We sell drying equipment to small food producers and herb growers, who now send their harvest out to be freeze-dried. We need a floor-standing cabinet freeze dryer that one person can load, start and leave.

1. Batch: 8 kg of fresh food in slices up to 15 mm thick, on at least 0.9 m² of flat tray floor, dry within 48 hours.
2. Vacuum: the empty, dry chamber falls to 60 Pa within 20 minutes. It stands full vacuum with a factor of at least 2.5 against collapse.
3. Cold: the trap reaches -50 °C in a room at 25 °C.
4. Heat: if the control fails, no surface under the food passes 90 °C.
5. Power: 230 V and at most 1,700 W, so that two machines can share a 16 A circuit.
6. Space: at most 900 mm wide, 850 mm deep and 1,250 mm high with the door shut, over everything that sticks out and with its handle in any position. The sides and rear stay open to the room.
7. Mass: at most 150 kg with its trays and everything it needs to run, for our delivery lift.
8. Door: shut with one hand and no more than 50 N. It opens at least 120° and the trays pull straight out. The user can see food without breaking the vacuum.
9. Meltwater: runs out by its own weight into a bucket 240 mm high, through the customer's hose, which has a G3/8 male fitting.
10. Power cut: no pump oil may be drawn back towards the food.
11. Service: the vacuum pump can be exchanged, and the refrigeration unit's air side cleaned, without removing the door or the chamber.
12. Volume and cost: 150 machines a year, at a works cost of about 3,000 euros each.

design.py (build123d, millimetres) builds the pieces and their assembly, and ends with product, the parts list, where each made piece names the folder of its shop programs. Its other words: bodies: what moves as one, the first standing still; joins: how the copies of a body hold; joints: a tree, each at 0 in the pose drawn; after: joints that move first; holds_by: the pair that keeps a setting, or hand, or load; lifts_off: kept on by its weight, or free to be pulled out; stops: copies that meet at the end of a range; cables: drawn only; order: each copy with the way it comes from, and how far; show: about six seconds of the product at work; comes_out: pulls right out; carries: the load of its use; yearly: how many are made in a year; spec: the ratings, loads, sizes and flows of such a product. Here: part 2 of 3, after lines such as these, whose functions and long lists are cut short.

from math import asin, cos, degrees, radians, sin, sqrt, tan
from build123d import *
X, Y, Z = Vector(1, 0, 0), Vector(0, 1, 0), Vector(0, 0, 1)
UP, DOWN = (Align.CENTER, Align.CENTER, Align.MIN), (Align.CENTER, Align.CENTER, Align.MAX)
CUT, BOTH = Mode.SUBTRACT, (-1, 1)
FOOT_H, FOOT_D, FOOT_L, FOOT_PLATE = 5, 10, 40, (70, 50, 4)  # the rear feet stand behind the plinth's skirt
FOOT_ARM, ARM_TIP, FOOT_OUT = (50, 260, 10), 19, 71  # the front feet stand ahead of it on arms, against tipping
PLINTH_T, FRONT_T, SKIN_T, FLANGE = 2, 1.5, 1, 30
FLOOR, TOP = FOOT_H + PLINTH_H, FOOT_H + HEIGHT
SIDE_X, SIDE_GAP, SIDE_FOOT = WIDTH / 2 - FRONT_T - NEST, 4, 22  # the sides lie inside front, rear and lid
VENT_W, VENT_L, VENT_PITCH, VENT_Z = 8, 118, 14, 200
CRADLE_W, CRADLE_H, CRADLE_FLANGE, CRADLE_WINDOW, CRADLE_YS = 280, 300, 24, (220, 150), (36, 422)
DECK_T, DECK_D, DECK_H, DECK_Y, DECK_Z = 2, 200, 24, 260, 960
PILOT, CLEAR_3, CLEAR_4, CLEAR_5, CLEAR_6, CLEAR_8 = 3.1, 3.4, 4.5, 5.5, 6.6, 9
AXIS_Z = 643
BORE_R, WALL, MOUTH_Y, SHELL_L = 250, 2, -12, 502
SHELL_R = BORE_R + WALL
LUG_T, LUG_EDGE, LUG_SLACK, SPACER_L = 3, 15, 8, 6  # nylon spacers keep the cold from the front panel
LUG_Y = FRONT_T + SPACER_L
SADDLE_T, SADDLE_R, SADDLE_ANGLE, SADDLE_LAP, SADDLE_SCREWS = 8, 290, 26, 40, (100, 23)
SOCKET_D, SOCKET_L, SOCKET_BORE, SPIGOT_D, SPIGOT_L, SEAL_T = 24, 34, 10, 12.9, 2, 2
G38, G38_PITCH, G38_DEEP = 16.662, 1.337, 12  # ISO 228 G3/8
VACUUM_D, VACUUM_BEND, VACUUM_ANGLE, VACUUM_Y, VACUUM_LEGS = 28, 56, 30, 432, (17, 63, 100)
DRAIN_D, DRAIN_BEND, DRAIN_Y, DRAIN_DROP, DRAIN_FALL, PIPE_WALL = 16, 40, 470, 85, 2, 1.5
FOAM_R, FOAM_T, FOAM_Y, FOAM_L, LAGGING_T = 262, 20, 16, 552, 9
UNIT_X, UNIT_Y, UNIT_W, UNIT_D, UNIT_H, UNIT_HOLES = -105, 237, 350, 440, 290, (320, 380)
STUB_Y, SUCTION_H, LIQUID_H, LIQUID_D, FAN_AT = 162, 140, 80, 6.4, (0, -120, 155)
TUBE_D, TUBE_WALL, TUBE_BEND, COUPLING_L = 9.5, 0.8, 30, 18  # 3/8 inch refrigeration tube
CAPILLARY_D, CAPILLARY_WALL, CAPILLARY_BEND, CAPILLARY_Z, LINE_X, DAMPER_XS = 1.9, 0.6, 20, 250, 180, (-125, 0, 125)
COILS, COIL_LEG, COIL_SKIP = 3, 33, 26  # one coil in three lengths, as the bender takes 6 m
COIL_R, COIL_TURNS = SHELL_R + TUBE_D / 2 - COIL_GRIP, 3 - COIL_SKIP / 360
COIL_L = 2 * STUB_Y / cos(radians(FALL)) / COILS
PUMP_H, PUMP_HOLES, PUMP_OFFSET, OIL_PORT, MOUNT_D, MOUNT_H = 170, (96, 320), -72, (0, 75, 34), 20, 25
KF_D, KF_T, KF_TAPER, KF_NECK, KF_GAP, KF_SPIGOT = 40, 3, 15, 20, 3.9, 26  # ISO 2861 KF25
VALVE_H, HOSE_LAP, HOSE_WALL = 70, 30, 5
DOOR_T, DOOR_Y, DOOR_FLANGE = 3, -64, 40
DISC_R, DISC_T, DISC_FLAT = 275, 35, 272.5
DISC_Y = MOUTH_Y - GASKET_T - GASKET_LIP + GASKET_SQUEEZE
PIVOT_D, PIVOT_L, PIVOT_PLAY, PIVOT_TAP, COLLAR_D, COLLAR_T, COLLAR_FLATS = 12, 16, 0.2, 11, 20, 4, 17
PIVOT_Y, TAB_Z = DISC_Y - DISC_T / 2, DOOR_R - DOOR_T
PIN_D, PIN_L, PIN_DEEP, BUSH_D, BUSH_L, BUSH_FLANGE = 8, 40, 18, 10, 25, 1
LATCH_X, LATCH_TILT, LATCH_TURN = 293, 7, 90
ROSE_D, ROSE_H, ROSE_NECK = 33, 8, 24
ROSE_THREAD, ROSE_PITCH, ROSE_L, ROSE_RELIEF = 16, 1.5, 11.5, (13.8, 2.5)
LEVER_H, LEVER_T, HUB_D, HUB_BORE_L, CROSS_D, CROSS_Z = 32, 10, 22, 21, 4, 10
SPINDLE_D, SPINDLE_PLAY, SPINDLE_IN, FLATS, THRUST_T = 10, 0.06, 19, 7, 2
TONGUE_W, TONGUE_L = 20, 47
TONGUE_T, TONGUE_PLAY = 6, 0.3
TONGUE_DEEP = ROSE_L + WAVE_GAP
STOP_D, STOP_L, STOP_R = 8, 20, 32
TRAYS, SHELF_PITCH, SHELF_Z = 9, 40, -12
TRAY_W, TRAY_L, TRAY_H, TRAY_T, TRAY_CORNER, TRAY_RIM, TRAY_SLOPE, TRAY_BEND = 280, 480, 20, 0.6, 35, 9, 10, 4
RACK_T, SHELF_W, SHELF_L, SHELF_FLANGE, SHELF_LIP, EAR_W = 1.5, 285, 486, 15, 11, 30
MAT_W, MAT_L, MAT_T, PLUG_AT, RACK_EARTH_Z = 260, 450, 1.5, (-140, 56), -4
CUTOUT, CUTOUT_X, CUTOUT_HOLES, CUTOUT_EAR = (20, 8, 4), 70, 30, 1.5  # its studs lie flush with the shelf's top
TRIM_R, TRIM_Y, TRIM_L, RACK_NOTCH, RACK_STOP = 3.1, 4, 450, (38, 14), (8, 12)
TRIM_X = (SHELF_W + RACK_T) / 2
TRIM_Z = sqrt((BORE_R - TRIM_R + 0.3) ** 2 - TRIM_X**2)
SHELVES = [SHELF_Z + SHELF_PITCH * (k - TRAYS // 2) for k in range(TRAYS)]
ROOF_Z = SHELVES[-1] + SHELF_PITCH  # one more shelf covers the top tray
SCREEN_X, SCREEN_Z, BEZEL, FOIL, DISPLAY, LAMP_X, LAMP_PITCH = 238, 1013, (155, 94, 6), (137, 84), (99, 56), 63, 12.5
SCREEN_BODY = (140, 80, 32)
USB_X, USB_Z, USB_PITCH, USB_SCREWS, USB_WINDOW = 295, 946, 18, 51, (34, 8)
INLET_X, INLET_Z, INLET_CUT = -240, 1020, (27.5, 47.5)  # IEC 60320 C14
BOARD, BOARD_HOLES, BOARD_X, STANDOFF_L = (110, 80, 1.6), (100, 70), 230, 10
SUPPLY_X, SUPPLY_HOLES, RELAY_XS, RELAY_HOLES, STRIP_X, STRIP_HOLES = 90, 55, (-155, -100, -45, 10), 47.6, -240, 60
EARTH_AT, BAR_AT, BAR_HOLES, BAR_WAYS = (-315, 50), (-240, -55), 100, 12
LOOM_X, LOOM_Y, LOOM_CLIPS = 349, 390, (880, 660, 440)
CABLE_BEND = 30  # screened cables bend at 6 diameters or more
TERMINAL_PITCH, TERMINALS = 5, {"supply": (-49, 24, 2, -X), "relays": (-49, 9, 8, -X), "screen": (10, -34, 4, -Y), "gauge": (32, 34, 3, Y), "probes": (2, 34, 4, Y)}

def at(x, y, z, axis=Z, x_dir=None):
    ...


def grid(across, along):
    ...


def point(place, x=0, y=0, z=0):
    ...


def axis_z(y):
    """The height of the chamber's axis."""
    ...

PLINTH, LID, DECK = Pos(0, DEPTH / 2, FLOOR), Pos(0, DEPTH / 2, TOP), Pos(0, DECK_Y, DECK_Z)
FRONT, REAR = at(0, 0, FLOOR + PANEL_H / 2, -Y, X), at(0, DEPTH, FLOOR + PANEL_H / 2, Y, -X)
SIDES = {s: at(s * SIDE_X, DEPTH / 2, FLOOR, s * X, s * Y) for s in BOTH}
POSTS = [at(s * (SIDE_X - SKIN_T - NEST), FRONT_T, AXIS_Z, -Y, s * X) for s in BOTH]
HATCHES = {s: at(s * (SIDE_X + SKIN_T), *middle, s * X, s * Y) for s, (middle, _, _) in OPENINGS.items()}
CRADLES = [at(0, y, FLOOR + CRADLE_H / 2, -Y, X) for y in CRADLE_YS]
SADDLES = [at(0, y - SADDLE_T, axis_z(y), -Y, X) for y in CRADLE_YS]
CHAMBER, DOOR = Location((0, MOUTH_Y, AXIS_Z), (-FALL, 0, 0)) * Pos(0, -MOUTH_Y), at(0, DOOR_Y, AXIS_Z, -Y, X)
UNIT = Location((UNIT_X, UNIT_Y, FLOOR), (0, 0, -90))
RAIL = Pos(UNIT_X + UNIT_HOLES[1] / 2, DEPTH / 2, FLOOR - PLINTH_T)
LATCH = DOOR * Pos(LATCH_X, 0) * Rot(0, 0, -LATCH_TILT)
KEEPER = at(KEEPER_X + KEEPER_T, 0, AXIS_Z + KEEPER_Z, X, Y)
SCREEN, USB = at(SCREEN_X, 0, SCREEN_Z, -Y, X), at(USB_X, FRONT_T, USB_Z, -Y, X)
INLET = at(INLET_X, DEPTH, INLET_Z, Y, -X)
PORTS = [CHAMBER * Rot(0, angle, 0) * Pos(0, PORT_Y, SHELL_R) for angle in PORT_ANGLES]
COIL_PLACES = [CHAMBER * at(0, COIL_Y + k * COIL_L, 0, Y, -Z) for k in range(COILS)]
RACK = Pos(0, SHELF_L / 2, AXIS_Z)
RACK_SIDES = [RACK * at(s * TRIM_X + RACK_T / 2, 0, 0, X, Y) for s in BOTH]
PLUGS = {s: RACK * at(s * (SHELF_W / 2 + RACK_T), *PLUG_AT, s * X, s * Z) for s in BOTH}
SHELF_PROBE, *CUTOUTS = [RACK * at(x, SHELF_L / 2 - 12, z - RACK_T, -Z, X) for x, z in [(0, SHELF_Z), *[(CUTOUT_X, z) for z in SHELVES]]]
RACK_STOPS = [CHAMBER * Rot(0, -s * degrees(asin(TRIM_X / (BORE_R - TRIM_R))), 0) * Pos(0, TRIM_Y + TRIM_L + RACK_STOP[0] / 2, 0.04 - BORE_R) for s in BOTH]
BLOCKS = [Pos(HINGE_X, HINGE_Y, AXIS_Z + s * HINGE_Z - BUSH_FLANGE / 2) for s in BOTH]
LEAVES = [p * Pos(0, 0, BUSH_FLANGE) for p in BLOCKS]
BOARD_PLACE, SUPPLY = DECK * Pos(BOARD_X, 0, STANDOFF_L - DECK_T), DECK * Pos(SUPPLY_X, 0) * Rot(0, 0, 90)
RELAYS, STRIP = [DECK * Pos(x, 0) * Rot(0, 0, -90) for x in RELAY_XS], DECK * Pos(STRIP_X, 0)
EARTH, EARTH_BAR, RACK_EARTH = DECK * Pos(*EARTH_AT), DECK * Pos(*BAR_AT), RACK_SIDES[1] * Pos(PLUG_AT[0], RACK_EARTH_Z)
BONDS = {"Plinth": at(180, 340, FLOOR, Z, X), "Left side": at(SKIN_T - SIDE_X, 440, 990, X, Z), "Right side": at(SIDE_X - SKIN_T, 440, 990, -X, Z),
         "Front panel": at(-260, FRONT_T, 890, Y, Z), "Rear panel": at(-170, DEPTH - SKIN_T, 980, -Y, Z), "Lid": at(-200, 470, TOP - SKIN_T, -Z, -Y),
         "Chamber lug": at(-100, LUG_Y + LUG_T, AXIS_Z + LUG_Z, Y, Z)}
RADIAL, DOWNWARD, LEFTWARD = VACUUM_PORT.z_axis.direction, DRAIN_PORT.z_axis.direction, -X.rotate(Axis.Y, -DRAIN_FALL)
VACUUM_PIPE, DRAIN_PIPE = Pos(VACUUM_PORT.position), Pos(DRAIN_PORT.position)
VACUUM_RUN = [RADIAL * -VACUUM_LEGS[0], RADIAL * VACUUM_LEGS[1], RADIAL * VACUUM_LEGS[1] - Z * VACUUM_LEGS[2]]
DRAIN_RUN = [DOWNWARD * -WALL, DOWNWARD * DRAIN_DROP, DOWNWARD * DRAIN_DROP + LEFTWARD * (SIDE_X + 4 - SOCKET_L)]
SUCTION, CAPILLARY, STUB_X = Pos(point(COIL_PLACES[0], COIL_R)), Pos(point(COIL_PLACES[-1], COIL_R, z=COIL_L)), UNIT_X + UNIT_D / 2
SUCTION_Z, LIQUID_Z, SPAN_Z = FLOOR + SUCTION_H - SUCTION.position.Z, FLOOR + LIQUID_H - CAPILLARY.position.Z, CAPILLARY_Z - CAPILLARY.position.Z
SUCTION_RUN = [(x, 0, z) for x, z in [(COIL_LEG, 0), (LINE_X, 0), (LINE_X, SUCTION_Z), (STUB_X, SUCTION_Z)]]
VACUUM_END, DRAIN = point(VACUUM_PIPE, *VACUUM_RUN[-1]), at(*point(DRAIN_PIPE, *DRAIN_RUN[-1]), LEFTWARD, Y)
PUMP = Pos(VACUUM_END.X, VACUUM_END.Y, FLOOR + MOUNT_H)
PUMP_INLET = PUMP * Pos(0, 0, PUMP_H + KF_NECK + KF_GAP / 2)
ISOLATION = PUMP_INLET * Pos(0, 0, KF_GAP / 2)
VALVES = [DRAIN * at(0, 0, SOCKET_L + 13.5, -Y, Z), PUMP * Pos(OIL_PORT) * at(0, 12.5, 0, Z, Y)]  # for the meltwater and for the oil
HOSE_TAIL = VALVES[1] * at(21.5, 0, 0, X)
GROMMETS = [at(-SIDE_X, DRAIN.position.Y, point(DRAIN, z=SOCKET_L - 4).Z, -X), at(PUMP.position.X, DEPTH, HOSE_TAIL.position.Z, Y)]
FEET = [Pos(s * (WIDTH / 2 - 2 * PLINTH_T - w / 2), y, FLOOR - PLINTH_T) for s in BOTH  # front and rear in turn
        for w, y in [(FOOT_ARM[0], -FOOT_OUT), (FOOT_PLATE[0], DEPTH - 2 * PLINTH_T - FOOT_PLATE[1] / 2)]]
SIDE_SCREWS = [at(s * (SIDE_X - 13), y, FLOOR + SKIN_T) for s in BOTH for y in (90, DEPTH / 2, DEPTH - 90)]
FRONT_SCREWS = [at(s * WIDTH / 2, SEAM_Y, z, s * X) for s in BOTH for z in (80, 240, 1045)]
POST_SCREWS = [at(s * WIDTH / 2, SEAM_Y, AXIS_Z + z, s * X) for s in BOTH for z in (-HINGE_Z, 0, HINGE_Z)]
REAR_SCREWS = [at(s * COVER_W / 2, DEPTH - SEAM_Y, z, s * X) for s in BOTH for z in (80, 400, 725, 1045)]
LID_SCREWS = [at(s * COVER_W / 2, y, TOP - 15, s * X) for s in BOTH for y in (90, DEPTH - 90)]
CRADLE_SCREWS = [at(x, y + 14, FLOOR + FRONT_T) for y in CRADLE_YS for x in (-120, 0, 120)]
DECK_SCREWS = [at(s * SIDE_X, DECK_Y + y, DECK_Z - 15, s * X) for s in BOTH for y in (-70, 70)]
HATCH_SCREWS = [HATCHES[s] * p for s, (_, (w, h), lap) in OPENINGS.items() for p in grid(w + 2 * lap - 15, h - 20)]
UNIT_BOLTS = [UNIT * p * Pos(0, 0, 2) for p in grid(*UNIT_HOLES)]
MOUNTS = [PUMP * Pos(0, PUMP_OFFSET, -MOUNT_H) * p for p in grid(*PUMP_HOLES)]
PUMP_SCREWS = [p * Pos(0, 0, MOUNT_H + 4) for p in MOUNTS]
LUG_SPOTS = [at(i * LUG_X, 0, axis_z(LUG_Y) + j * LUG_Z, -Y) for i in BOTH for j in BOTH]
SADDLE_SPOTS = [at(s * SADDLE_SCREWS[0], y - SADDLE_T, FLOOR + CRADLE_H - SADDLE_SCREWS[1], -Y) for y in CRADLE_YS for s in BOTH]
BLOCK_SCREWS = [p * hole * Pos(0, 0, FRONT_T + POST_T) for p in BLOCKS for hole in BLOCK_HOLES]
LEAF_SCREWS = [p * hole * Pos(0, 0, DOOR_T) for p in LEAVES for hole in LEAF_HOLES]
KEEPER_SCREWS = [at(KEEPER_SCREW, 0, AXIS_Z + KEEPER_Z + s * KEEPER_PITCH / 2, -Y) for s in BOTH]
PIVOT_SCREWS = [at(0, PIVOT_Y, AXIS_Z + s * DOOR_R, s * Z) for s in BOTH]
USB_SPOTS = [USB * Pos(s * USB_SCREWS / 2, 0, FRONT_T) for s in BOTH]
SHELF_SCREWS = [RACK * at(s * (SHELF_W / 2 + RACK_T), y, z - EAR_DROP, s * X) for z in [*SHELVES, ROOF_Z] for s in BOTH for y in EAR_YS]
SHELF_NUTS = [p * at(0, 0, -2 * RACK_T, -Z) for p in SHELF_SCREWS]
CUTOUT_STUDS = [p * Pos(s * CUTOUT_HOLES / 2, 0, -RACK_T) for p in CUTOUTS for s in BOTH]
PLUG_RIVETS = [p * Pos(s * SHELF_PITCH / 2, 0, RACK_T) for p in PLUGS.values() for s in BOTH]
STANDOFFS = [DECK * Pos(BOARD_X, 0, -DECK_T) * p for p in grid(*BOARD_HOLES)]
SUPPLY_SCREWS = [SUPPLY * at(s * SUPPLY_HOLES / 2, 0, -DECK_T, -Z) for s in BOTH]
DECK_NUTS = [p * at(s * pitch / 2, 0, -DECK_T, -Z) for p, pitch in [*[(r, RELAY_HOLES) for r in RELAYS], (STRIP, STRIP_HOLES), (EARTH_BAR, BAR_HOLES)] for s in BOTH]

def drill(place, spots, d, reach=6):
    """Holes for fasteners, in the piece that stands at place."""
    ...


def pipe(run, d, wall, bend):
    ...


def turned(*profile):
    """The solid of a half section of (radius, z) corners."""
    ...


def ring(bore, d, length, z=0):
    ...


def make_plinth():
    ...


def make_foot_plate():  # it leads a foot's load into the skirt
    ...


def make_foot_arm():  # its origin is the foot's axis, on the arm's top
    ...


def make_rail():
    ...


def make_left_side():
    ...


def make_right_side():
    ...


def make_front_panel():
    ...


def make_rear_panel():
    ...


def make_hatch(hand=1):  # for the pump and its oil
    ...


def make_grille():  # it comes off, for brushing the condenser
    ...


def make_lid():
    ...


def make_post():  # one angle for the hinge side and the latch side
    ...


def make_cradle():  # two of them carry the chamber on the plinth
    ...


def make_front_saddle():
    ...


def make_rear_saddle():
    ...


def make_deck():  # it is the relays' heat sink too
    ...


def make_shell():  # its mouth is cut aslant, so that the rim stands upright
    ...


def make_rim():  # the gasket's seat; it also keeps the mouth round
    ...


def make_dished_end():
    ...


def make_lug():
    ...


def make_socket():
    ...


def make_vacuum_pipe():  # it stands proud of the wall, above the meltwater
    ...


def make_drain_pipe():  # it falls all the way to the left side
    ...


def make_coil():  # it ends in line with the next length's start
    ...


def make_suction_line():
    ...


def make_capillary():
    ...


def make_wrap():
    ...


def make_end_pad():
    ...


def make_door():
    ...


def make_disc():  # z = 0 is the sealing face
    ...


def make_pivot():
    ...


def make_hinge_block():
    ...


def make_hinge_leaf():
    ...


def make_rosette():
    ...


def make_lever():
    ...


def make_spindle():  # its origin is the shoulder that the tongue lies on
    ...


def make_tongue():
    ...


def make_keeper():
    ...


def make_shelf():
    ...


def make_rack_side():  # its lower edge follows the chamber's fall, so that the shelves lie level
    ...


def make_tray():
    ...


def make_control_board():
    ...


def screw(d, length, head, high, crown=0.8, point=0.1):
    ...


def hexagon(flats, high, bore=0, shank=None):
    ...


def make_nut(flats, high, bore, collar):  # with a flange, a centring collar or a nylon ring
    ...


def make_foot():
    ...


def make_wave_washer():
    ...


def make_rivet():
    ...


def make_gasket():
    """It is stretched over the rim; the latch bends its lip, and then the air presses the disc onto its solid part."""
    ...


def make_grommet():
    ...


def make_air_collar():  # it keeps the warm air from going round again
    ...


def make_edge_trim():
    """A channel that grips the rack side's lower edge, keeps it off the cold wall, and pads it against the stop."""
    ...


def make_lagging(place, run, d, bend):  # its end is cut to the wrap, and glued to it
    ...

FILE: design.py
def make_damper():  # its slit grips the capillary
    reach = CRADLE_YS[1] - CAPILLARY.position.Y
    with BuildPart() as part:
        with Locations((0, reach)):
            Box(20, reach + 8, 20, align=(Align.CENTER, Align.MAX, Align.CENTER))
        with Locations((0, 0, CAPILLARY_D / 2)):
            Box(20, CAPILLARY_D - 0.5, 20, align=DOWN, mode=CUT)
    return part.part

def make_coupling(bore=TUBE_D, other=TUBE_D):
    a, b, half = bore / 2 + 0.05, other / 2 + 0.05, COUPLING_L / 2
    return turned((a, -half), (a + 0.7, -half), (a + 0.7, 1), (b + 0.7, half), (b, half), (b, 0), (a, 0))


def make_condenser():
    front, fan = -UNIT_D / 2, at(*FAN_AT, Y)
    with BuildPart() as part:
        with Locations((0, 0, 18)):
            Box(UNIT_W - 60, UNIT_D, 2, align=UP)
        for s in BOTH:
            with Locations((s * (UNIT_W / 2 - 31), 0)):
                Box(2, UNIT_D, 20, align=UP)
            with Locations((s * (UNIT_W / 2 - 16), 0)):
                Box(32, UNIT_D, 2, align=UP)
        drill(Pos(), grid(*UNIT_HOLES), 8.5)
        with Locations((0, front + 46, 20)):
            Box(UNIT_W - 80, 76, UNIT_H - 20, align=UP)
        with Locations((0, front + 8, FAN_AT[2])), GridLocations(12, 1, 21, 1):  # the fins
            Box(6, 8, UNIT_H - 30, mode=CUT)
        with Locations(fan):
            add(ring(238, 241, 31, -16))
            add([ring(d, d + 4, 3, 15) for d in range(92, 238, 20)])  # the guard
            Cylinder(3, 30)
            with Locations((0, 0, 15)):
                Box(241, 14, 3, align=UP)
                Cylinder(38, 45, align=UP)
    return part.part


def make_fan():
    with BuildPart() as part, Locations(at(*FAN_AT, -Y, X)):
        with PolarLocations(65.5, 5), Locations(Rot(32, 0, 0)):
            Box(99, 46, 1.5)
        Cylinder(115, 40, mode=Mode.INTERSECT)
        Cylinder(24, 22)
        Cylinder(3.1, 22, mode=CUT)
    return part.part


def make_compressor():
    with BuildPart() as part:
        with BuildSketch(Plane((0, 37, 36))):
            SlotOverall(220, 170)
        extrude(amount=200)
        fillet(part.edges().filter_by(Plane.XY), 30)
        with Locations((0, 37, 34.5)):
            Box(210, 160, 3)
            with GridLocations(188, 138, 2, 2):
                Cylinder(10, 14.5, align=DOWN)
        with Locations((0, 128, 160)):  # the terminal box
            Box(62, 40, 56)
    return part.part


def make_unit_pipes():
    coil, back = (40 - UNIT_W / 2, 38 - UNIT_D / 2), UNIT_D / 2
    with BuildPart() as part:
        add(pipe([(-110, 37, 130), (-STUB_Y, 37, 130), (-STUB_Y, coil[1], 130), (*coil, 130)], LIQUID_D, 0, 12))
        add(pipe([(*coil, LIQUID_H), (-STUB_Y, coil[1], LIQUID_H), (-STUB_Y, back, LIQUID_H)], LIQUID_D, 0, 12))
        add(pipe([(110, 37, SUCTION_H), (STUB_Y, 37, SUCTION_H), (STUB_Y, back, SUCTION_H)], TUBE_D, 0, 12))
        with Locations(at(-STUB_Y, -28, LIQUID_H, Y)):  # the drier
            Cylinder(10, 90, align=UP)
    return part.part


def kf_flange():  # its sealing face is z = 0, with the neck below
    neck, bore, recess = VACUUM_D / 2, VACUUM_D / 2 - PIPE_WALL, KF_SPIGOT / 2 + 0.1
    return turned((bore, -2.5), (recess, -2.5), (recess, 0), (KF_D / 2, 0), (KF_D / 2, -KF_T), (neck, -KF_T - (KF_D / 2 - neck) * tan(radians(KF_TAPER))), (neck, -KF_NECK), (bore, -KF_NECK))


def make_centring_ring():
    with BuildPart() as part:
        add([ring(VACUUM_D - 2 * PIPE_WALL, d, length, -length / 2) for d, length in [(KF_SPIGOT, 8), (KF_SPIGOT + 2.4, KF_GAP)]])
    return part.part

def make_kf_jaw(keep):
    r, groove = KF_D / 2, KF_GAP / 2 + KF_T
    slope = tan(radians(KF_TAPER))
    with BuildPart() as part:
        add(turned((r - 4, 8), (r + 7, 8), (r + 7, -8), (r - 4, -8), (r - 4, -groove - 4 * slope), (r + 1, slope - groove), (r + 1, groove - slope), (r - 4, groove + 4 * slope)))
        with Locations((0, -r - 11)):  # the lugs and the wing screw
            Box(14, 14, 12)
            Cylinder(2.5, 40, rotation=(0, 90, 0))
            with Locations((24, 0)):
                Box(10, 22, 3)
        split(bisect_by=Plane.YZ, keep=keep)
    return part.part


def make_mount():  # a rubber buffer: its lower plate, rubber and upper plate
    r, bush = MOUNT_D / 2, 4.7
    return [turned((0, -18), (3, -18), (3, 0), (r, 0), (r, 2), (0, 2)),
            turned((0, 2), (r, 2), (r, MOUNT_H - 2), (bush, MOUNT_H - 2), (bush, MOUNT_H - 9), (0, MOUNT_H - 9)),
            turned((0, MOUNT_H - 9), (bush, MOUNT_H - 9), (bush, MOUNT_H - 2), (r, MOUNT_H - 2), (r, MOUNT_H), (3, MOUNT_H), (3, MOUNT_H - 8), (0, MOUNT_H - 8))]


def make_hose_tail():
    with BuildPart() as part:
        add(hexagon(19, 7, shank=(G38, 8)))
        Cylinder(5.5, 31, align=UP)
        Hole(3.75)
    return part.part


def make_pump():  # its origin lies under the inlet
    with BuildPart() as part:
        with Locations((0, PUMP_OFFSET)):
            Box(120, 344, 4, align=UP)
            Box(70, 280, 30, align=UP)
        with Locations((0, 15, 20)):  # the oil case
            Box(116, 120, PUMP_H - 20, align=UP)
        fillet(part.edges().filter_by(Axis.Y).group_by(Axis.Z)[-1], 15)
        with Locations(at(0, -45, 85, -Y)):  # the motor
            Cylinder(58, 172, align=UP)
        with Locations((0, -130, 135)):  # the terminal box
            Box(60, 70, 30, align=UP)
        with Locations((0, 55, PUMP_H)):  # the mist filter
            Cylinder(22, 70, align=UP)
        with Locations(at(0, 75, 80, Y)):  # the sight glass
            Cylinder(14, 5, align=UP)
        with Locations(at(*OIL_PORT, Y)):  # the oil's drain, ISO 228 G3/8
            CounterBoreHole(5, G38 / 2, G38_DEEP, 20)
        with Locations((0, 0, PUMP_H + KF_NECK)):
            add(kf_flange())
            Hole(VACUUM_D / 2 - PIPE_WALL, 70)
        drill(PUMP, PUMP_SCREWS, CLEAR_6)
    return part.part

def make_isolation_valve():
    with BuildPart() as part:
        add(kf_flange(), rotation=(180, 0, 0))
        with Locations((0, 0, KF_NECK)):
            Box(46, 46, VALVE_H - KF_NECK, align=UP)
            Cylinder(VACUUM_D / 2, VALVE_H - KF_NECK + HOSE_LAP, align=UP)
        with Locations(at(-23, 0, (VALVE_H + KF_NECK) / 2, -X)):  # the coil
            Cylinder(20, 55, align=UP)
        Cylinder(VACUUM_D / 2 - PIPE_WALL, 4 * VALVE_H, mode=CUT)
    return part.part


def make_hose_clip():
    d = VACUUM_D + 2 * HOSE_WALL
    with BuildPart() as part:
        add(ring(d - 0.6, d + 1, 9, -4.5))
        with Locations(at(-d / 2 - 4, 0, 0, Y)):
            Cylinder(4.2, 20)
    return part.part


def make_drain_valve():
    with BuildPart() as part:
        with Locations(at(-12.5, 0, 0, X)):
            add(hexagon(21, 34, shank=(G38, 9)))
        Cylinder(5, 16.7, align=UP)
        with Locations(at(21.5, 0, 0, X)):
            CounterBoreHole(4, G38 / 2, 9.5)
        Sphere(5.75, mode=CUT)
        Cylinder(2.6, 20, align=UP, mode=CUT)
    return part.part


def make_drain_handle():
    with BuildPart() as part:
        Sphere(5.6)
        Cylinder(2.5, 18, align=UP)
        with BuildSketch(Plane.XY.offset(17)):
            Circle(5)
            SlotOverall(24, 5.5, rotation=90)
        extrude(amount=10)
        drill(Pos(), [at(0, 0, 0, Y)], 8)
    return part.part


def make_port_unit(d, length, sleeve=G38_DEEP):
    with BuildPart() as part:
        add(hexagon(22, 8, shank=(G38, G38_DEEP)))
        Cylinder(d / 2, length, align=UP)
        Cylinder(SOCKET_BORE / 2 - 0.5, sleeve, align=DOWN)
    return part.part


def make_plug(d, length):  # potted, as bare terminals would flash over in the vacuum
    with BuildPart() as part:
        with BuildSketch():
            SlotOverall(SHELF_PITCH + 8, 9)
            Circle(10)
            with GridLocations(SHELF_PITCH, 1, 2, 1):
                Circle(1.7, mode=CUT)
        extrude(amount=RACK_T)
        Cylinder(d / 2, length, align=UP)
    return part.part


def make_cutout():
    with BuildPart() as part:
        with BuildSketch():
            SlotCenterToCenter(CUTOUT_HOLES, CUTOUT[1])
            with GridLocations(CUTOUT_HOLES, 1, 2, 1):
                Circle(CLEAR_3 / 2, mode=CUT)
        extrude(amount=CUTOUT_EAR)
        Box(*CUTOUT, align=UP)
    return part.part


def make_screen():
    with BuildPart() as part:
        with BuildSketch():
            RectangleRounded(*BEZEL[:2], 3)
        extrude(amount=BEZEL[2])
        chamfer(part.edges().group_by(Axis.Z)[-1], 2)
        with Locations((0, 0, BEZEL[2])):
            Box(*FOIL, 1, align=DOWN, mode=CUT)
        Box(*SCREEN_BODY, align=DOWN)
        with Locations(*[(s * SCREEN_BODY[0] / 2, 0, -16) for s in BOTH]):  # pockets for the clamps
            Box(8, 12, 6, mode=CUT)
    return part.part


def make_screen_foil():
    with BuildPart() as part:
        Box(*FOIL, 0.8, align=UP)
        Box(*DISPLAY, 0.8, align=UP, mode=CUT)
        drill(Pos(), [Pos(LAMP_X, k * LAMP_PITCH) for k in (-1, 0, 1)], 3.5)
    return part.part


def make_screen_clamp():
    with BuildPart() as part:
        with Locations((SCREEN_BODY[0] / 2 + 4, 0, -16)):
            Box(16, 12, 6)
        with Locations((SCREEN_BODY[0] / 2 + 6, 0, -FRONT_T)):  # its screw bears on the panel
            Cylinder(2, 26, align=DOWN)
    return part.part


def make_usb_body():
    with BuildPart() as part:
        Box(USB_SCREWS + 9, 12, 8, align=DOWN)
        Box(USB_WINDOW[0] + 6, 12, 30, align=DOWN)
        with GridLocations(USB_PITCH, 1, 2, 1):
            Box(13.3, 5.9, 9, align=DOWN, mode=CUT)
            with Locations((0, 1.1, 1)):  # the contacts' tongue
                Box(11.1, 1.8, 10, align=DOWN)
        drill(USB, USB_SPOTS, 3, 10)
    return part.part


def make_usb_shell():  # USB type A, 12.5 x 5.1
    with BuildPart() as part:
        with BuildSketch(Plane.XY.offset(FRONT_T)):
            RectangleRounded(15, 7.2, 1.2)
        extrude(amount=-FRONT_T)
        Box(13.3, 5.9, 9, align=DOWN)
        Box(12.5, 5.1, 20, mode=CUT)
    return part.part


def make_inlet():
    with BuildPart() as part:
        Box(31, 51.5, 3, align=UP)
        with BuildSketch():
            RectangleRounded(INLET_CUT[0] - 0.4, INLET_CUT[1] - 0.4, 2.3)
        extrude(amount=-24)
        with BuildSketch(Plane.XZ):  # snaps behind the panel
            Polygon((-14.5, -SKIN_T - 0.1), (-13, -8), (13, -8), (14.5, -SKIN_T - 0.1), align=None)
        extrude(amount=4, both=True)
        with Locations((0, -13.5, 3)):
            Box(24.6, 16.6, 16.5, align=DOWN, mode=CUT)
        with Locations((-7, -15.5, -14), (7, -15.5, -14), (0, -11.5, -14)):
            Box(2, 4, 15.5, align=UP)
        with Locations((-4, 14, -24), (4, 14, -24), (0, -11.5, -24)):
            Box(0.8, 4.8, 8, align=DOWN)
        with Locations((0, 14, 3)):
            Box(19.2, 13, 9, align=DOWN, mode=CUT)
    return part.part


def make_supply():
    with BuildPart() as part:
        Box(78, 51, 28, align=UP)
        with Locations((39, 0, 15)):  # the terminals' step
            Box(28, 51, 13, align=UP, mode=CUT)
        with Locations((32, 0, 15)), GridLocations(1, 7.62, 1, 5):
            Cylinder(2.7, 2.5, align=UP)
        drill(SUPPLY, SUPPLY_SCREWS, 3, DECK_T + 4)
    return part.part


def make_relay():
    with BuildPart() as part:
        Box(60, 45, 23, align=UP)
        with Locations((0, 0, 14)), GridLocations(60, 1, 2, 1):
            Box(24, 45, 9, align=UP, mode=CUT)
        with Locations((0, 0, 14)), GridLocations(48.6, 25.4, 2, 2):
            Cylinder(4, 3.8, align=UP)
        with Locations((0, 0, 23)), GridLocations(RELAY_HOLES, 1, 2, 1):
            CounterBoreHole(CLEAR_4 / 2, 5, 20)
    return part.part


def make_terminal_strip():
    with BuildPart() as part:
        Box(STRIP_HOLES + 12, 24, 3, align=UP)
        Box(48, 24, 10, align=UP)
        with GridLocations(12, 1, 5, 1):
            Box(1.5, 24, 17, align=UP)
        with Locations((0, 0, 10)), GridLocations(12, 12, 4, 2):
            Cylinder(3.5, 3, align=UP)
        drill(Pos(), [Pos(s * STRIP_HOLES / 2, 0) for s in BOTH], CLEAR_4)
    return part.part


def make_earth_bar():
    with BuildPart() as part:
        Box(BAR_HOLES + 10, 10, 3, align=UP)
        Box(7 * BAR_WAYS, 10, 10, align=UP)
        with Locations((0, 0, 10)), GridLocations(7, 1, BAR_WAYS, 1):
            Cylinder(2.7, 3, align=UP)
        drill(Pos(), [Pos(s * BAR_HOLES / 2, 0) for s in BOTH], CLEAR_4)
    return part.part


def make_loom_clip():
    with BuildPart() as part:
        Box(32, 25, 2, align=UP)
        Box(32, 10, 15, align=UP)
        with Locations((0, 0, 2)):
            Box(28, 10, 11, align=UP, mode=CUT)
    return part.part


def make_ring_terminal():
    with BuildPart() as part:
        Cylinder(4.75, 0.8, align=UP)
        with Locations((10, 0)):
            Box(14, 4, 0.8, align=UP)
        with Locations(at(11, 0, 2.6, X)):
            Cylinder(2.6, 10, align=UP)
        Hole(2.65)
    return part.part


HOSE = ISOLATION * Pos(0, 0, VALVE_H)
HOSE_L = VACUUM_END.Z + HOSE_LAP - HOSE.position.Z
STOP = LATCH * Rot(0, 0, LATCH_TURN) * at(STOP_R, (TONGUE_W + STOP_D) / 2, -DOOR_T, -Z)
WALL_PROBE = COIL_PLACES[-1] * at(-SHELL_R, 0, 2 * COIL_L / COIL_TURNS, -X, Z)  # between the coil's first two turns after the capillary
EARTH_TAGS = [*[p * Pos(0, 0, 1) for p in BONDS.values()], RACK_EARTH, EARTH * Rot(0, 0, 90), EARTH * Pos(0, 0, 5.8)]  # the supply's earth has a nut to itself

if __name__ == "__main__":
    cover_screw, button_5, button_6 = screw(4.2, 9.5, 8, 3.4, point=0.8), screw(5, 10, 9.5, 2.75), screw(6, 20, 10.5, 3.3)
    pan_3, pan_4, cap_5, pivot_screw = screw(3, 6, 5.6, 2.4), screw(4, 8, 8, 3.1), screw(5, 16, 8.5, 5, 0.1), screw(6, 12, 10.5, 3.3)
    leaf_screw, supply_screw, tongue_screw = screw(5, 10, 8.5, 5, 0.1), screw(3, 5, 5.6, 2.4), screw(4, 10, 7, 4, 0.1)
    keeper_screw, hatch_screw, bolt, washer = screw(4, 12, 7.6, 2.2), screw(4, 6, 7.6, 2.2), hexagon(13, 5.3, shank=(8, 20)), ring(6.4, 18, 1.6)
    nut_10, nut_8, nut_6, nut_5 = make_nut(17, 8, FOOT_D, (12.4, 1.1, -1.1)), make_nut(13, 6.8, 8, (12, 2.4, 6.8)), make_nut(11, 5, 6, (7.9, 0.7, -0.7)), make_nut(8, 5, 5, (11.8, 1))
    lock_nut, pump_screw, spacer, mount = make_nut(10, 5.2, 6, (9.4, 1.8, 5.2)), screw(6, 10, 10, 6, 0.1), ring(6.4, 12, SPACER_L), make_mount()
    foot, foot_plate, foot_arm, rivet, standoff = make_foot(), make_foot_plate(), make_foot_arm(), make_rivet(), ring(3, 4.2, STANDOFF_L)
    clinch, stud, weld_stud = turned((2, 2), (3.95, 2), (3.95, 0), (2.7, 0), (2.7, -0.9), (2, -0.9)), Cylinder(2.5, 16, align=UP), turned((0, 0), (6.5, 0), (6.5, 1), (2.5, 1), (2.5, 12), (0, 12))
    port_seal, loom_clip, grommet, damper = ring(17.3, 23.8, SEAL_T), make_loom_clip(), make_grommet(), make_damper()
    valve, valve_handle, feedthrough = make_drain_valve(), make_drain_handle(), make_port_unit(20, 23, SOCKET_L + SEAL_T + 6)
    post, lug, socket, cradle, coil, coupling, clip = make_post(), make_lug(), make_socket(), make_cradle(), make_coil(), make_coupling(), make_hose_clip()
    block, leaf, pivot, pin = make_hinge_block(), make_hinge_leaf(), make_pivot(), turned((0, 0), (PIN_D / 2, 0), (PIN_D / 2 + 0.04, PIN_DEEP - 1), (PIN_D / 2, PIN_DEEP), (PIN_D / 2, PIN_L), (0, PIN_L))
    bush = turned((4.03, 0), (7.5, 0), (7.5, BUSH_FLANGE), (BUSH_D / 2, BUSH_FLANGE), (BUSH_D / 2, BUSH_L), (4.03, BUSH_L))
    shelf, rack_side, trim, tray, mat = make_shelf(), make_rack_side(), make_edge_trim(), make_tray(), Box(MAT_W, MAT_L, MAT_T, align=DOWN)
    button_3, clinch_3 = screw(3, 6, 5.7, 1.65), turned((1.5, 1.5), (3.15, 1.5), (3.15, 0), (2.1, 0), (2.1, -0.9), (1.5, -0.9))
    cutout, stud_3, nut_3 = make_cutout(), Cylinder(1.5, 8, align=UP), make_nut(5.5, 2.4, 3, (5.2, 1.6, 2.4))
    relay, screen_clamp, usb_shell, tag, probe = make_relay(), make_screen_clamp(), make_usb_shell(), make_ring_terminal(), Box(20, 6, 4, align=UP)
    lamp, face = Cylinder(1.75, 1, align=UP), SCREEN * Pos(0, 0, BEZEL[2] - 1)
    assembly = Compound(children=[
        PLINTH * make_plinth(),  # Plinth
        RAIL * make_rail(),  # Plinth rail
        *[p * foot_plate for p in FEET[1::2]],  # Foot plate
        *[p * foot_arm for p in FEET[::2]],  # Foot arm
        *[p * at(0, 0, -t, -Z) * nut_10 for p, t in zip(FEET, 2 * (FOOT_ARM[2], FOOT_PLATE[2]))],  # Foot nut
        *[at(p.position.X, p.position.Y, FOOT_H, -Z) * foot for p in FEET],  # Levelling foot
        SIDES[-1] * make_left_side(),  # Left side
        SIDES[1] * make_right_side(),  # Right side
        FRONT * make_front_panel(),  # Front panel
        REAR * make_rear_panel(),  # Rear panel
        HATCHES[-1] * make_grille(),  # Condenser grille
        HATCHES[1] * make_hatch(),  # Service hatch
        LID * make_lid(),  # Lid
        *[p * post for p in POSTS],  # Door post
        *[p * cradle for p in CRADLES],  # Cradle
        SADDLES[0] * make_front_saddle(),  # Front saddle
        SADDLES[1] * make_rear_saddle(),  # Rear saddle
        *[p * cover_screw for p in SIDE_SCREWS + CRADLE_SCREWS + DECK_SCREWS],  # Frame screw
        *[p * cover_screw for p in FRONT_SCREWS + REAR_SCREWS + LID_SCREWS],  # Cover screw
        *[p * hatch_screw for p in HATCH_SCREWS],  # Hatch screw
        *[p * button_5 for p in POST_SCREWS],  # Post screw
        *[p * keeper_screw for p in KEEPER_SCREWS],  # Keeper screw, thread lock
        CHAMBER * make_shell(),  # Chamber shell
        at(0, MOUTH_Y, AXIS_Z, Y) * make_rim(),  # Chamber rim
        CHAMBER * at(0, MOUTH_Y + SHELL_L, 0, Y) * make_dished_end(),  # Dished end
        *[at(0, LUG_Y, axis_z(LUG_Y), -Y, s * X) * lug for s in BOTH],  # Chamber lug
        *[p * Pos(0, 0, -LUG_Y) * spacer for p in LUG_SPOTS],  # Chamber spacer
        *[p * washer for p in LUG_SPOTS + SADDLE_SPOTS],  # Chamber washer
        *[p * Pos(0, 0, 1.6) * button_6 for p in LUG_SPOTS + SADDLE_SPOTS],  # Chamber screw
        *[p * at(0, 0, -LUG_Y - LUG_T, -Z) * nut_6 for p in LUG_SPOTS],  # Chamber nut
        *[p * at(0, 0, -t, -Z) * lock_nut for spots, t in [(SADDLE_SPOTS, SADDLE_T + FRONT_T), (MOUNTS, PLINTH_T)] for p in spots],  # Lock nut
        *[p * Cylinder(RACK_STOP[0] / 2, RACK_STOP[1], align=UP) for p in RACK_STOPS],  # Rack stop
        *[p * socket for p in [*PORTS, DRAIN]],  # Port socket

        VACUUM_PIPE * make_vacuum_pipe(),  # Vacuum pipe
        DRAIN_PIPE * make_drain_pipe(),  # Drain pipe
        *[p * Pos(0, 0, SOCKET_L) * port_seal for p in PORTS],  # Port seal
        *[p * Pos(0, 0, SOCKET_L + SEAL_T) * feedthrough for p in PORTS[::2]],  # Feedthrough
        PORTS[1] * Pos(0, 0, SOCKET_L + SEAL_T) * make_port_unit(21, 59),  # Vacuum gauge
        *[p * grommet for p in GROMMETS],  # Drain grommet
        *[p * valve for p in VALVES],  # Drain valve
        *[p * valve_handle for p in VALVES],  # Drain valve handle
        at(0, MOUTH_Y, AXIS_Z, -Y) * make_gasket(),  # Door gasket
        *[p * coil for p in COIL_PLACES],  # Evaporator coil
        SUCTION * make_suction_line(),  # Suction line
        CAPILLARY * make_capillary(),  # Capillary
        *[CAPILLARY * Pos(x, 0, SPAN_Z) * damper for x in DAMPER_XS],  # Capillary damper
        *[p * coupling for p in [*[c * at(COIL_R, -COIL_LEG, 0, Y) for c in COIL_PLACES], UNIT * at(STUB_Y, UNIT_D / 2, SUCTION_H, Y)]],  # Coupling
        COIL_PLACES[-1] * at(COIL_R, -COIL_LEG, COIL_L, Y) * make_coupling(other=CAPILLARY_D),  # Coil reducer

        UNIT * at(-STUB_Y, UNIT_D / 2, LIQUID_H, Y) * make_coupling(LIQUID_D, CAPILLARY_D),  # Liquid reducer
        CHAMBER * make_wrap(),  # Insulating wrap
        CHAMBER * at(0, FOAM_Y + FOAM_L, 0, -Y) * make_end_pad(),  # Insulating pad
        CHAMBER * at(0, FOAM_Y, 0, Y) * ring(2 * SHELL_R, 2 * FOAM_R, 10),  # Foam tape
        SUCTION * make_lagging(SUCTION, [(0, 0, 0), *SUCTION_RUN[1:3], (UNIT_X + 50, 0, SUCTION_Z)], TUBE_D, TUBE_BEND),  # Suction lagging
        VACUUM_PIPE * make_lagging(VACUUM_PIPE, [*VACUUM_RUN[:2], VACUUM_RUN[2] + Z * HOSE_LAP], VACUUM_D, VACUUM_BEND),  # Vacuum lagging
        DRAIN_PIPE * make_lagging(DRAIN_PIPE, [*DRAIN_RUN[:2], DRAIN_RUN[1] + LEFTWARD * 150], DRAIN_D, DRAIN_BEND),  # Drain lagging
        at(SKIN_T - SIDE_X, UNIT_Y, VENT_Z, X, Y) * make_air_collar(),  # Air collar
        UNIT * make_condenser(),  # Condenser
        UNIT * make_fan(),  # Condenser fan
        UNIT * make_compressor(),  # Compressor
        UNIT * make_unit_pipes(),  # Condenser pipes
        PUMP * make_pump(),  # Vacuum pump
        *[p * mount[0] for p in MOUNTS],  # Mount stud
        *[p * mount[1] for p in MOUNTS],  # Mount rubber
        *[p * mount[2] for p in MOUNTS],  # Mount plate
        *[p * pump_screw for p in PUMP_SCREWS],  # Pump screw, thread lock
        HOSE_TAIL * make_hose_tail(),  # Hose tail
        HOSE_TAIL * ring(10, 16, 80, 7),  # Oil hose
        *[p * bolt for p in UNIT_BOLTS],  # Machine bolt
        *[at(p.position.X, p.position.Y, FLOOR - PLINTH_T * (1 + (abs(p.position.X - RAIL.position.X) < 1)), -Z) * nut_8 for p in UNIT_BOLTS],  # Machine nut
        PUMP_INLET * Torus(16.5, 2.5),  # Flange seal
        PUMP_INLET * make_centring_ring(),  # Centring ring
        PUMP_INLET * make_kf_jaw(Keep.TOP),  # Flange clamp
        PUMP_INLET * make_kf_jaw(Keep.BOTTOM),  # Flange clamp jaw
        ISOLATION * make_isolation_valve(),  # Isolation valve
        HOSE * ring(VACUUM_D - 1, VACUUM_D + 2 * HOSE_WALL, HOSE_L),  # Vacuum hose
        *[HOSE * Pos(0, 0, z) * clip for z in (HOSE_LAP / 2, HOSE_L - HOSE_LAP / 2)],  # Hose clip
        DOOR * make_door(),  # Door plate
        at(0, DISC_Y, AXIS_Z - TAB_Z + COLLAR_T + DISC_FLAT, Y, X) * make_disc(),  # Sealing disc
        *[p * Pos(0, 0, -DOOR_T) * pivot for p in PIVOT_SCREWS],  # Disc pivot
        *[p * pivot_screw for p in PIVOT_SCREWS],  # Pivot screw, nylon patch
        *[p * block for p in BLOCKS],  # Hinge block
        *[p * Pos(0, 0, -PIN_DEEP) * pin for p in BLOCKS],  # Hinge pin
        *[p * bush for p in BLOCKS],  # Hinge bush
        *[p * leaf for p in LEAVES],  # Hinge leaf
        *[p * cap_5 for p in BLOCK_SCREWS],  # Block screw, thread lock
        *[p * leaf_screw for p in LEAF_SCREWS],  # Leaf screw, thread lock
        LATCH * make_rosette(),  # Rosette
        LATCH * at(0, 0, -DOOR_T, -Z) * hexagon(24, 8, ROSE_THREAD),  # Rosette nut, thread lock
        LATCH * Pos(0, 0, ROSE_H) * ring(10.2, 18, THRUST_T),  # Thrust washer
        LATCH * Pos(0, 0, ROSE_H + THRUST_T) * make_lever(),  # Latch lever
        LATCH * at(0, 0, ROSE_H + THRUST_T + CROSS_Z, X) * ring(2.4, CROSS_D, 20, -10),  # Cross pin
        LATCH * Pos(0, 0, -TONGUE_DEEP) * make_spindle(),  # Latch spindle
        LATCH * Pos(0, 0, -TONGUE_DEEP) * make_wave_washer(),  # Wave washer
        LATCH * Pos(0, 0, -TONGUE_DEEP) * make_tongue(),  # Latch tongue
        LATCH * at(0, 0, -TONGUE_DEEP - TONGUE_T, -Z) * ring(4.3, 16, 1.2),  # Tongue washer
        LATCH * at(0, 0, -TONGUE_DEEP - TONGUE_T - 1.2, -Z) * tongue_screw,  # Tongue screw, thread lock
        STOP * Cylinder(STOP_D / 2, STOP_L, align=UP),  # Stop stud
        KEEPER * make_keeper(),  # Keeper
        *[p * rack_side for p in RACK_SIDES],  # Rack side
        *[CHAMBER * at(s * TRIM_X, TRIM_Y, -TRIM_Z, -Y, X) * trim for s in BOTH],  # Edge trim
        *[RACK * Pos(0, 0, z) * shelf for z in [*SHELVES, ROOF_Z]],  # Shelf
        *[RACK * Pos(0, -5, z - RACK_T) * mat for z in SHELVES],  # Heater mat
        *[p * button_3 for p in SHELF_SCREWS],  # Shelf screw
        *[p * clinch_3 for p in SHELF_NUTS],  # Shelf nut
        *[p * rivet for p in PLUG_RIVETS],  # Rack rivet
        *[p * cutout for p in CUTOUTS],  # Heater cut-out
        *[p * stud_3 for p in CUTOUT_STUDS],  # Shelf stud
        *[p * Pos(0, 0, RACK_T + CUTOUT_EAR) * nut_3 for p in CUTOUT_STUDS],  # Stud nut
        PLUGS[-1] * make_plug(14, 30),  # Probe plug
        PLUGS[1] * make_plug(20, 40),  # Rack plug
        *[p * probe for p in (WALL_PROBE, SHELF_PROBE)],  # Temperature probe
        *[RACK * Pos(0, (SHELF_L - TRAY_L) / 2 - RACK_T, z) * tray for z in SHELVES],  # Tray
        SCREEN * make_screen(),  # Touch screen
        face * make_screen_foil(),  # Screen foil
        face * Box(*DISPLAY, 0.6, align=UP),  # Display
        face * Pos(LAMP_X, LAMP_PITCH) * lamp,  # Power LED
        *[face * Pos(LAMP_X, -k * LAMP_PITCH) * lamp for k in (0, 1)],  # Status LED
        *[SCREEN * Rot(0, 0, a) * screen_clamp for a in (0, 180)],  # Screen clamp
        USB * make_usb_body(),  # USB socket
        *[USB * Pos(s * USB_PITCH / 2, 0) * usb_shell for s in BOTH],  # USB shell
        *[p * button_3 for p in USB_SPOTS],  # USB screw
        INLET * make_inlet(),  # Mains inlet
        INLET * Pos(0, 14, 2) * Rot(0, -9, 0) * Box(17, 12.6, 6),  # Mains rocker
        DECK * make_deck(),  # Electrics deck
        *[p * standoff for p in STANDOFFS],  # Standoff
        BOARD_PLACE * make_control_board(),  # Control board
        *[p * Pos(0, 0, STANDOFF_L + BOARD[2]) * pan_3 for p in STANDOFFS],  # Board screw
        SUPPLY * make_supply(),  # Power supply
        *[p * supply_screw for p in SUPPLY_SCREWS],  # Supply screw
        *[p * relay for p in RELAYS],  # Solid state relay
        STRIP * make_terminal_strip(),  # Terminal strip
        EARTH_BAR * make_earth_bar(),  # Earth bar
        *[p * clinch for p in DECK_NUTS + [p * at(0, 0, -2 * SKIN_T, -Z) for p in HATCH_SCREWS]],  # Clinch nut
        *[p * at(0, 0, -DECK_T - 3, -Z) * pan_4 for p in DECK_NUTS],  # Relay screw
        *[p * stud for p in (EARTH * Pos(0, 0, -DECK_T), RACK_EARTH * Pos(0, 0, -RACK_T))],  # Earth stud
        *[p * weld_stud for p in BONDS.values()],  # Panel stud
        *[p * tag for p in EARTH_TAGS],  # Earth tag
        *[p * Pos(0, 0, 0.8) * nut_5 for p in EARTH_TAGS],  # Earth nut
        *[at(SIDE_X - SKIN_T, LOOM_Y, z, -X, Y) * loom_clip for z in LOOM_CLIPS],  # Loom clip
    ])


def wire(colour, *route, d=2.6):
    route = [Vector(p) for p in route]
    ways = [(route[min(k + 1, len(route) - 1)] - route[max(k - 1, 0)]).normalized() for k in range(len(route))]
    return {"d": d, "finish": f"{colour} plastic", "through": [["cabinet", p, way] for p, way in zip(route, ways)]}


def cable(colour, *corners, d):
    """A screened cable, laid in straights and arcs."""
    edges = FilletPolyline(*corners, radius=CABLE_BEND).wire().order_edges()
    spots = [(edges[0], 0), *[(e, t) for e in edges for t in (0.5, 1)]]
    return {"d": d, "finish": f"{colour} plastic", "through": [["cabinet", e @ t, e % t] for e, t in spots]}


def terminal(name, pin):
    """A wire's route into a pin of one of the board's terminals."""
    x, y, _, out = TERMINALS[name]
    mouth = point(BOARD_PLACE, x, y, BOARD[2] + 4) + Z.cross(out) * TERMINAL_PITCH * pin
    return mouth + out * 16 + Z * 30, mouth + out * 14, mouth + out * 2


LIVE, NEUTRAL, GROUND, HIGH = "brown", "blue", "#9ab523", DECK_Z + 55
CORES = (LIVE, NEUTRAL, GROUND)
RELAY_SCREWS = [[point(p, 24.3 * i, 12.7 * j, 17.8) for i in BOTH for j in BOTH] for p in RELAYS]
SUPPLY_WAYS = [point(SUPPLY, 32, 7.62 * (2 - k), 17.5) for k in range(5)]
PROBE_OUTSIDE, HEATER_OUTSIDE = [point(p, z=SOCKET_L + 25) for p in PORTS[::2]]


def rise(p):
    return p, Vector(p.X, p.Y, HIGH)

def into_tag(number):
    return point(EARTH_TAGS[number], 45, 0, 12), point(EARTH_TAGS[number], 21, 0, 2.6)


def loom(lane):
    """A wire's route from the deck, down through the clips on the right side."""
    bends = [(-70, HIGH), (-12, HIGH - 40), (0, HIGH - 100), (0, HIGH - 180), (0, 520), (0, 420), (-20, 385)]
    return [Vector(LOOM_X + x, LOOM_Y + 3 * (lane - 3), z) for x, z in bends]

def mains_wires():
    pole = [[point(STRIP, 12 * k - 18, 6 * s, 13) for s in BOTH] for k in range(4)]
    ways = (point(EARTH_BAR, 7 * (k - (BAR_WAYS - 1) / 2), 0, 13) for k in range(BAR_WAYS))
    compressor, pump, valve = point(UNIT, 0, 148, 160), point(PUMP, 0, -130, 165), point(ISOLATION, -78, 0, (VALVE_H + KF_NECK) / 2)
    wires = [wire(colour, point(INLET, x, y, -32), point(INLET, x, y, -80), *end)
             for colour, x, y, end in [(LIVE, 4, 14, rise(pole[0][1])[::-1]), (NEUTRAL, -4, 14, rise(pole[1][1])[::-1]), (GROUND, 0, -11.5, into_tag(-2))]]
    for colour, chain in [(LIVE, [pole[0][0], *[r[0] for r in RELAY_SCREWS], SUPPLY_WAYS[0]]), (NEUTRAL, [*[p[0] for p in pole[1:]], SUPPLY_WAYS[1]])]:
        wires += [wire(colour, *rise(a), *rise(b)[::-1]) for a, b in zip(chain, chain[1:])]
    wires += [wire(GROUND, *rise(next(ways)), *end) for end in [into_tag(-1), rise(SUPPLY_WAYS[2])[::-1], *map(into_tag, range(1, len(BONDS)))]]
    wires.append(wire(GROUND, *rise(next(ways)), Vector(0, LOOM_Y, HIGH), *loom(6), Vector(200, 345, 300), Vector(200, 340, 90), point(EARTH_TAGS[0], 21, 0, 2.6)))
    ends = [[compressor + Vector(90, 40, 110), compressor + X * 30, compressor], [pump + Z * 60, pump], [HEATER_OUTSIDE + Vector(20, 0, 50), HEATER_OUTSIDE]]
    for n, end in enumerate(ends):  # each relay's load: switched live, neutral and earth
        for k, start in enumerate([RELAY_SCREWS[n][1], pole[n + 1][1], next(ways)]):
            wires.append(wire(CORES[k], *rise(start), Vector(start.X, LOOM_Y, HIGH), *loom(3 * n + k) * (n < 2), *[p + Y * 3 * (k - 1) for p in end]))
    # the valve has a relay of its own, so that the pump can run with it shut; its neutral and earth come from the pump's terminals
    starts = [(*rise(RELAY_SCREWS[3][1]), Vector(RELAY_XS[3], LOOM_Y, HIGH), *loom(7), valve + Vector(0, -50, 40)), *[(pump + X * (y - 20), pump + Vector(y - 60, 30, 50)) for y in (0, 4)]]
    wires += [wire(colour, *start, valve + Vector(-25, y, 0), valve + Y * y) for y, colour, start in zip((-4, 0, 4), CORES, starts)]
    return wires + [wire(GROUND, *rise(SUPPLY_WAYS[2]), *rise(SUPPLY_WAYS[3])[::-1])]  # the 24 V side's minus is earthed


def rack_wires():  # silicone sheathed; mains on the right and the probe on the left, each with its own feedthrough and plug
    side, behind = SHELF_W / 2 + 25, SHELF_L + 18

    def round_the_back(s, end):
        return Vector(s * side, behind - 60, end.Z - 12), Vector(s * (side - 12), behind, end.Z - 12), Vector(end.X + s * 12, behind, end.Z - 10), end + Vector(0, 12, -7), end

    neutrals, lives = [[point(RACK, CUTOUT_X + x, MAT_L / 2 - 5, z - RACK_T - MAT_T) for z in SHELVES] for x in (40, 20)]
    ins, outs = [[point(p, x, 0, 4) for p in CUTOUTS] for x in (-5, 5)]
    poles = {1: {LIVE: round_the_back(1, ins[-1]), NEUTRAL: round_the_back(1, neutrals[-1]), GROUND: into_tag(-3)},
             -1: {colour: round_the_back(-1, point(SHELF_PROBE, x, 0, 4)) for colour, x in [("red", -5), ("black", 5)]}}
    wires = []
    for s, port, length, d in [(-1, PORTS[0], 30, 1.6), (1, PORTS[2], 40, 2.6)]:
        feed = [point(port, z=-6), point(port, z=-24), *[point(CHAMBER, s * x, y, z) for x, y, z in [(200, 380, 110), (215, 110, 70)]]]
        for k, (colour, end) in enumerate(poles[s].items()):  # a core has the same pole on both halves of its plug
            x = 5 * (k - (len(poles[s]) - 1) / 2)
            wires += [wire(colour, *feed, point(PLUGS[s], x, 0, length + 18), point(PLUGS[s], x, 0, length), d=d),
                      wire(colour, point(PLUGS[s], x, -length / 4 + 1, 12), point(PLUGS[s], x, -45, 20), *end, d=d)]
    for colour, ends in [(NEUTRAL, neutrals), (LIVE, ins)]:  # the mats in parallel, each behind its own cut-out
        wires += [wire(colour, a, a + Vector(0, 28, -2), b + Vector(0, 28, -4), b) for a, b in zip(ends, ends[1:])]
    return wires + [wire(LIVE, a, (a + b) / 2 - Z * 3, b) for a, b in zip(outs, lives)]


def signal_wires():
    screen, gauge = point(SCREEN, z=-SCREEN_BODY[2]), point(PORTS[1], z=SOCKET_L + 61)
    gauge_in, screen_in, usb, usb_in = terminal("gauge", 1)[-1], terminal("screen", 1.5)[-1], point(USB, z=-30), screen + X * 45
    wires = [cable("grey", gauge, point(PORTS[1], z=SOCKET_L + 106), gauge_in + Y * 140, gauge_in, d=4.5),
             cable("grey", screen, screen + Y * 40, screen_in - Y * 50, screen_in, d=5), cable("black", usb, usb + Y * 50, usb_in + Y * 50, usb_in, d=4.5)]
    for k, colour in enumerate(("red", "black")):
        wall, shelf = point(WALL_PROBE, 8, 3 * k - 1.5, 4), PROBE_OUTSIDE + Y * (3 * k - 1.5)
        wires += [wire(colour, *route, d=1.6) for route in [
            (*rise(SUPPLY_WAYS[4 - k]), *terminal("supply", k)),
            *[(r[2 + k], r[2 + k] + Vector(0, -15, 30), Vector(SUPPLY_X, DECK_Y - 60, HIGH), *terminal("relays", 2 * n + k)) for n, r in enumerate(RELAY_SCREWS)],
            (*rise(wall), *terminal("probes", k)), (*rise(shelf), *terminal("probes", 2 + k))]]
    return wires


def made(name, material, finish, **more):
    return {name: {"folder": name.lower().replace(" ", "_"), "material": material, "finish": finish, **more}}


def bought(what, material, finish, grams=None, **more):
    return {"bought": what, "material": material, "finish": finish, **({"grams": grams} if grams else {}), **more}


def thread(male, d, pitch, start, end):
    return {"male": male, "d": d, "pitch": pitch, "from": list(start), "to": list(end)}


def each(name, *numbers):
    """Copies by name: so many from the first, or from one number to another."""
    return [f"{name}-{k}" for k in (range(1, numbers[0] + 1) if len(numbers) == 1 else range(numbers[0], numbers[1] + 1))]


def put(copies, way=None, travel=40, **more):
    copies = [copies] if isinstance(copies, str) else copies
    return {"put": copies, **({"from": way, "travel": travel} if way else {}), **more}


def screw_in(name, spots, first=1, travel=25):
    """One step for each way that these fasteners point."""
    ways = {}
    for k, p in enumerate(spots, first):
        ways.setdefault(tuple(round(v, 3) + 0 for v in p.z_axis.direction), []).append(f"{name}-{k}")
    return [put(copies, way, travel) for way, copies in ways.items()]


def bond(panel):
    """The steps that give a panel its earth stud, tag and nut."""
    number = list(BONDS).index(panel) + 1
    return [put(f"{name}-{number}", BONDS[panel].z_axis.direction, 20) for name in ("Panel stud", "Earth tag", "Earth nut")]


def bare_shelf(number):
    """The steps that give a shelf its four clinch nuts."""
    return [put(f"Shelf-{number}"), *screw_in("Shelf nut", SHELF_NUTS[4 * number - 4:4 * number], 4 * number - 3)]


BLACK, STEEL, STAINLESS, SHEET_ALUMINIUM, BAR_ALUMINIUM = "#232125 paint", "steel DC01", "stainless steel 304", "aluminium 5052-H32", "aluminium 6061-T6"
COOLING, SCREEN_UNIT = "low-temperature R452A condensing unit, 20 cm3, 230 V 600 W", "4.3 inch touch screen panel with indicator LEDs, 24 V 5 W, RS-485"
USB_UNIT, VALVE_UNIT, INLET_UNIT = "twin USB-A panel socket with lead", "compact brass ball valve G3/8, male and female, wing handle, PN 15", "IEC appliance inlet with switch and fuse, C14, 10 A, snap-in, 1 mm"
MOUNT_UNIT, LAGGING = f"rubber buffer mount {MOUNT_D} x {MOUNT_H} M6, stud 18 mm and tapped hole, 40 Shore A", "self-sealing foam pipe insulation {} x 9, cut to length"
KF_RING = "KF25 centring ring with O-ring 28 x 5"
PORT_THREAD = [thread(True, G38, G38_PITCH, (0, 0, 0), (0, 0, -G38_DEEP))]
KEEPER_BOLT, BLOCK_BOLT, LEAF_BOLT, PUMP_BOLT, TONGUE_SCREW, ROSE_NUT = [f"{name}, thread lock" for name in ("Keeper screw", "Block screw", "Leaf screw", "Pump screw", "Tongue screw", "Rosette nut")]
PIVOT_BOLT = "Pivot screw, nylon patch"
UNIT_COPIES = ["Condenser-1", "Condenser fan-1", "Compressor-1", "Condenser pipes-1"]
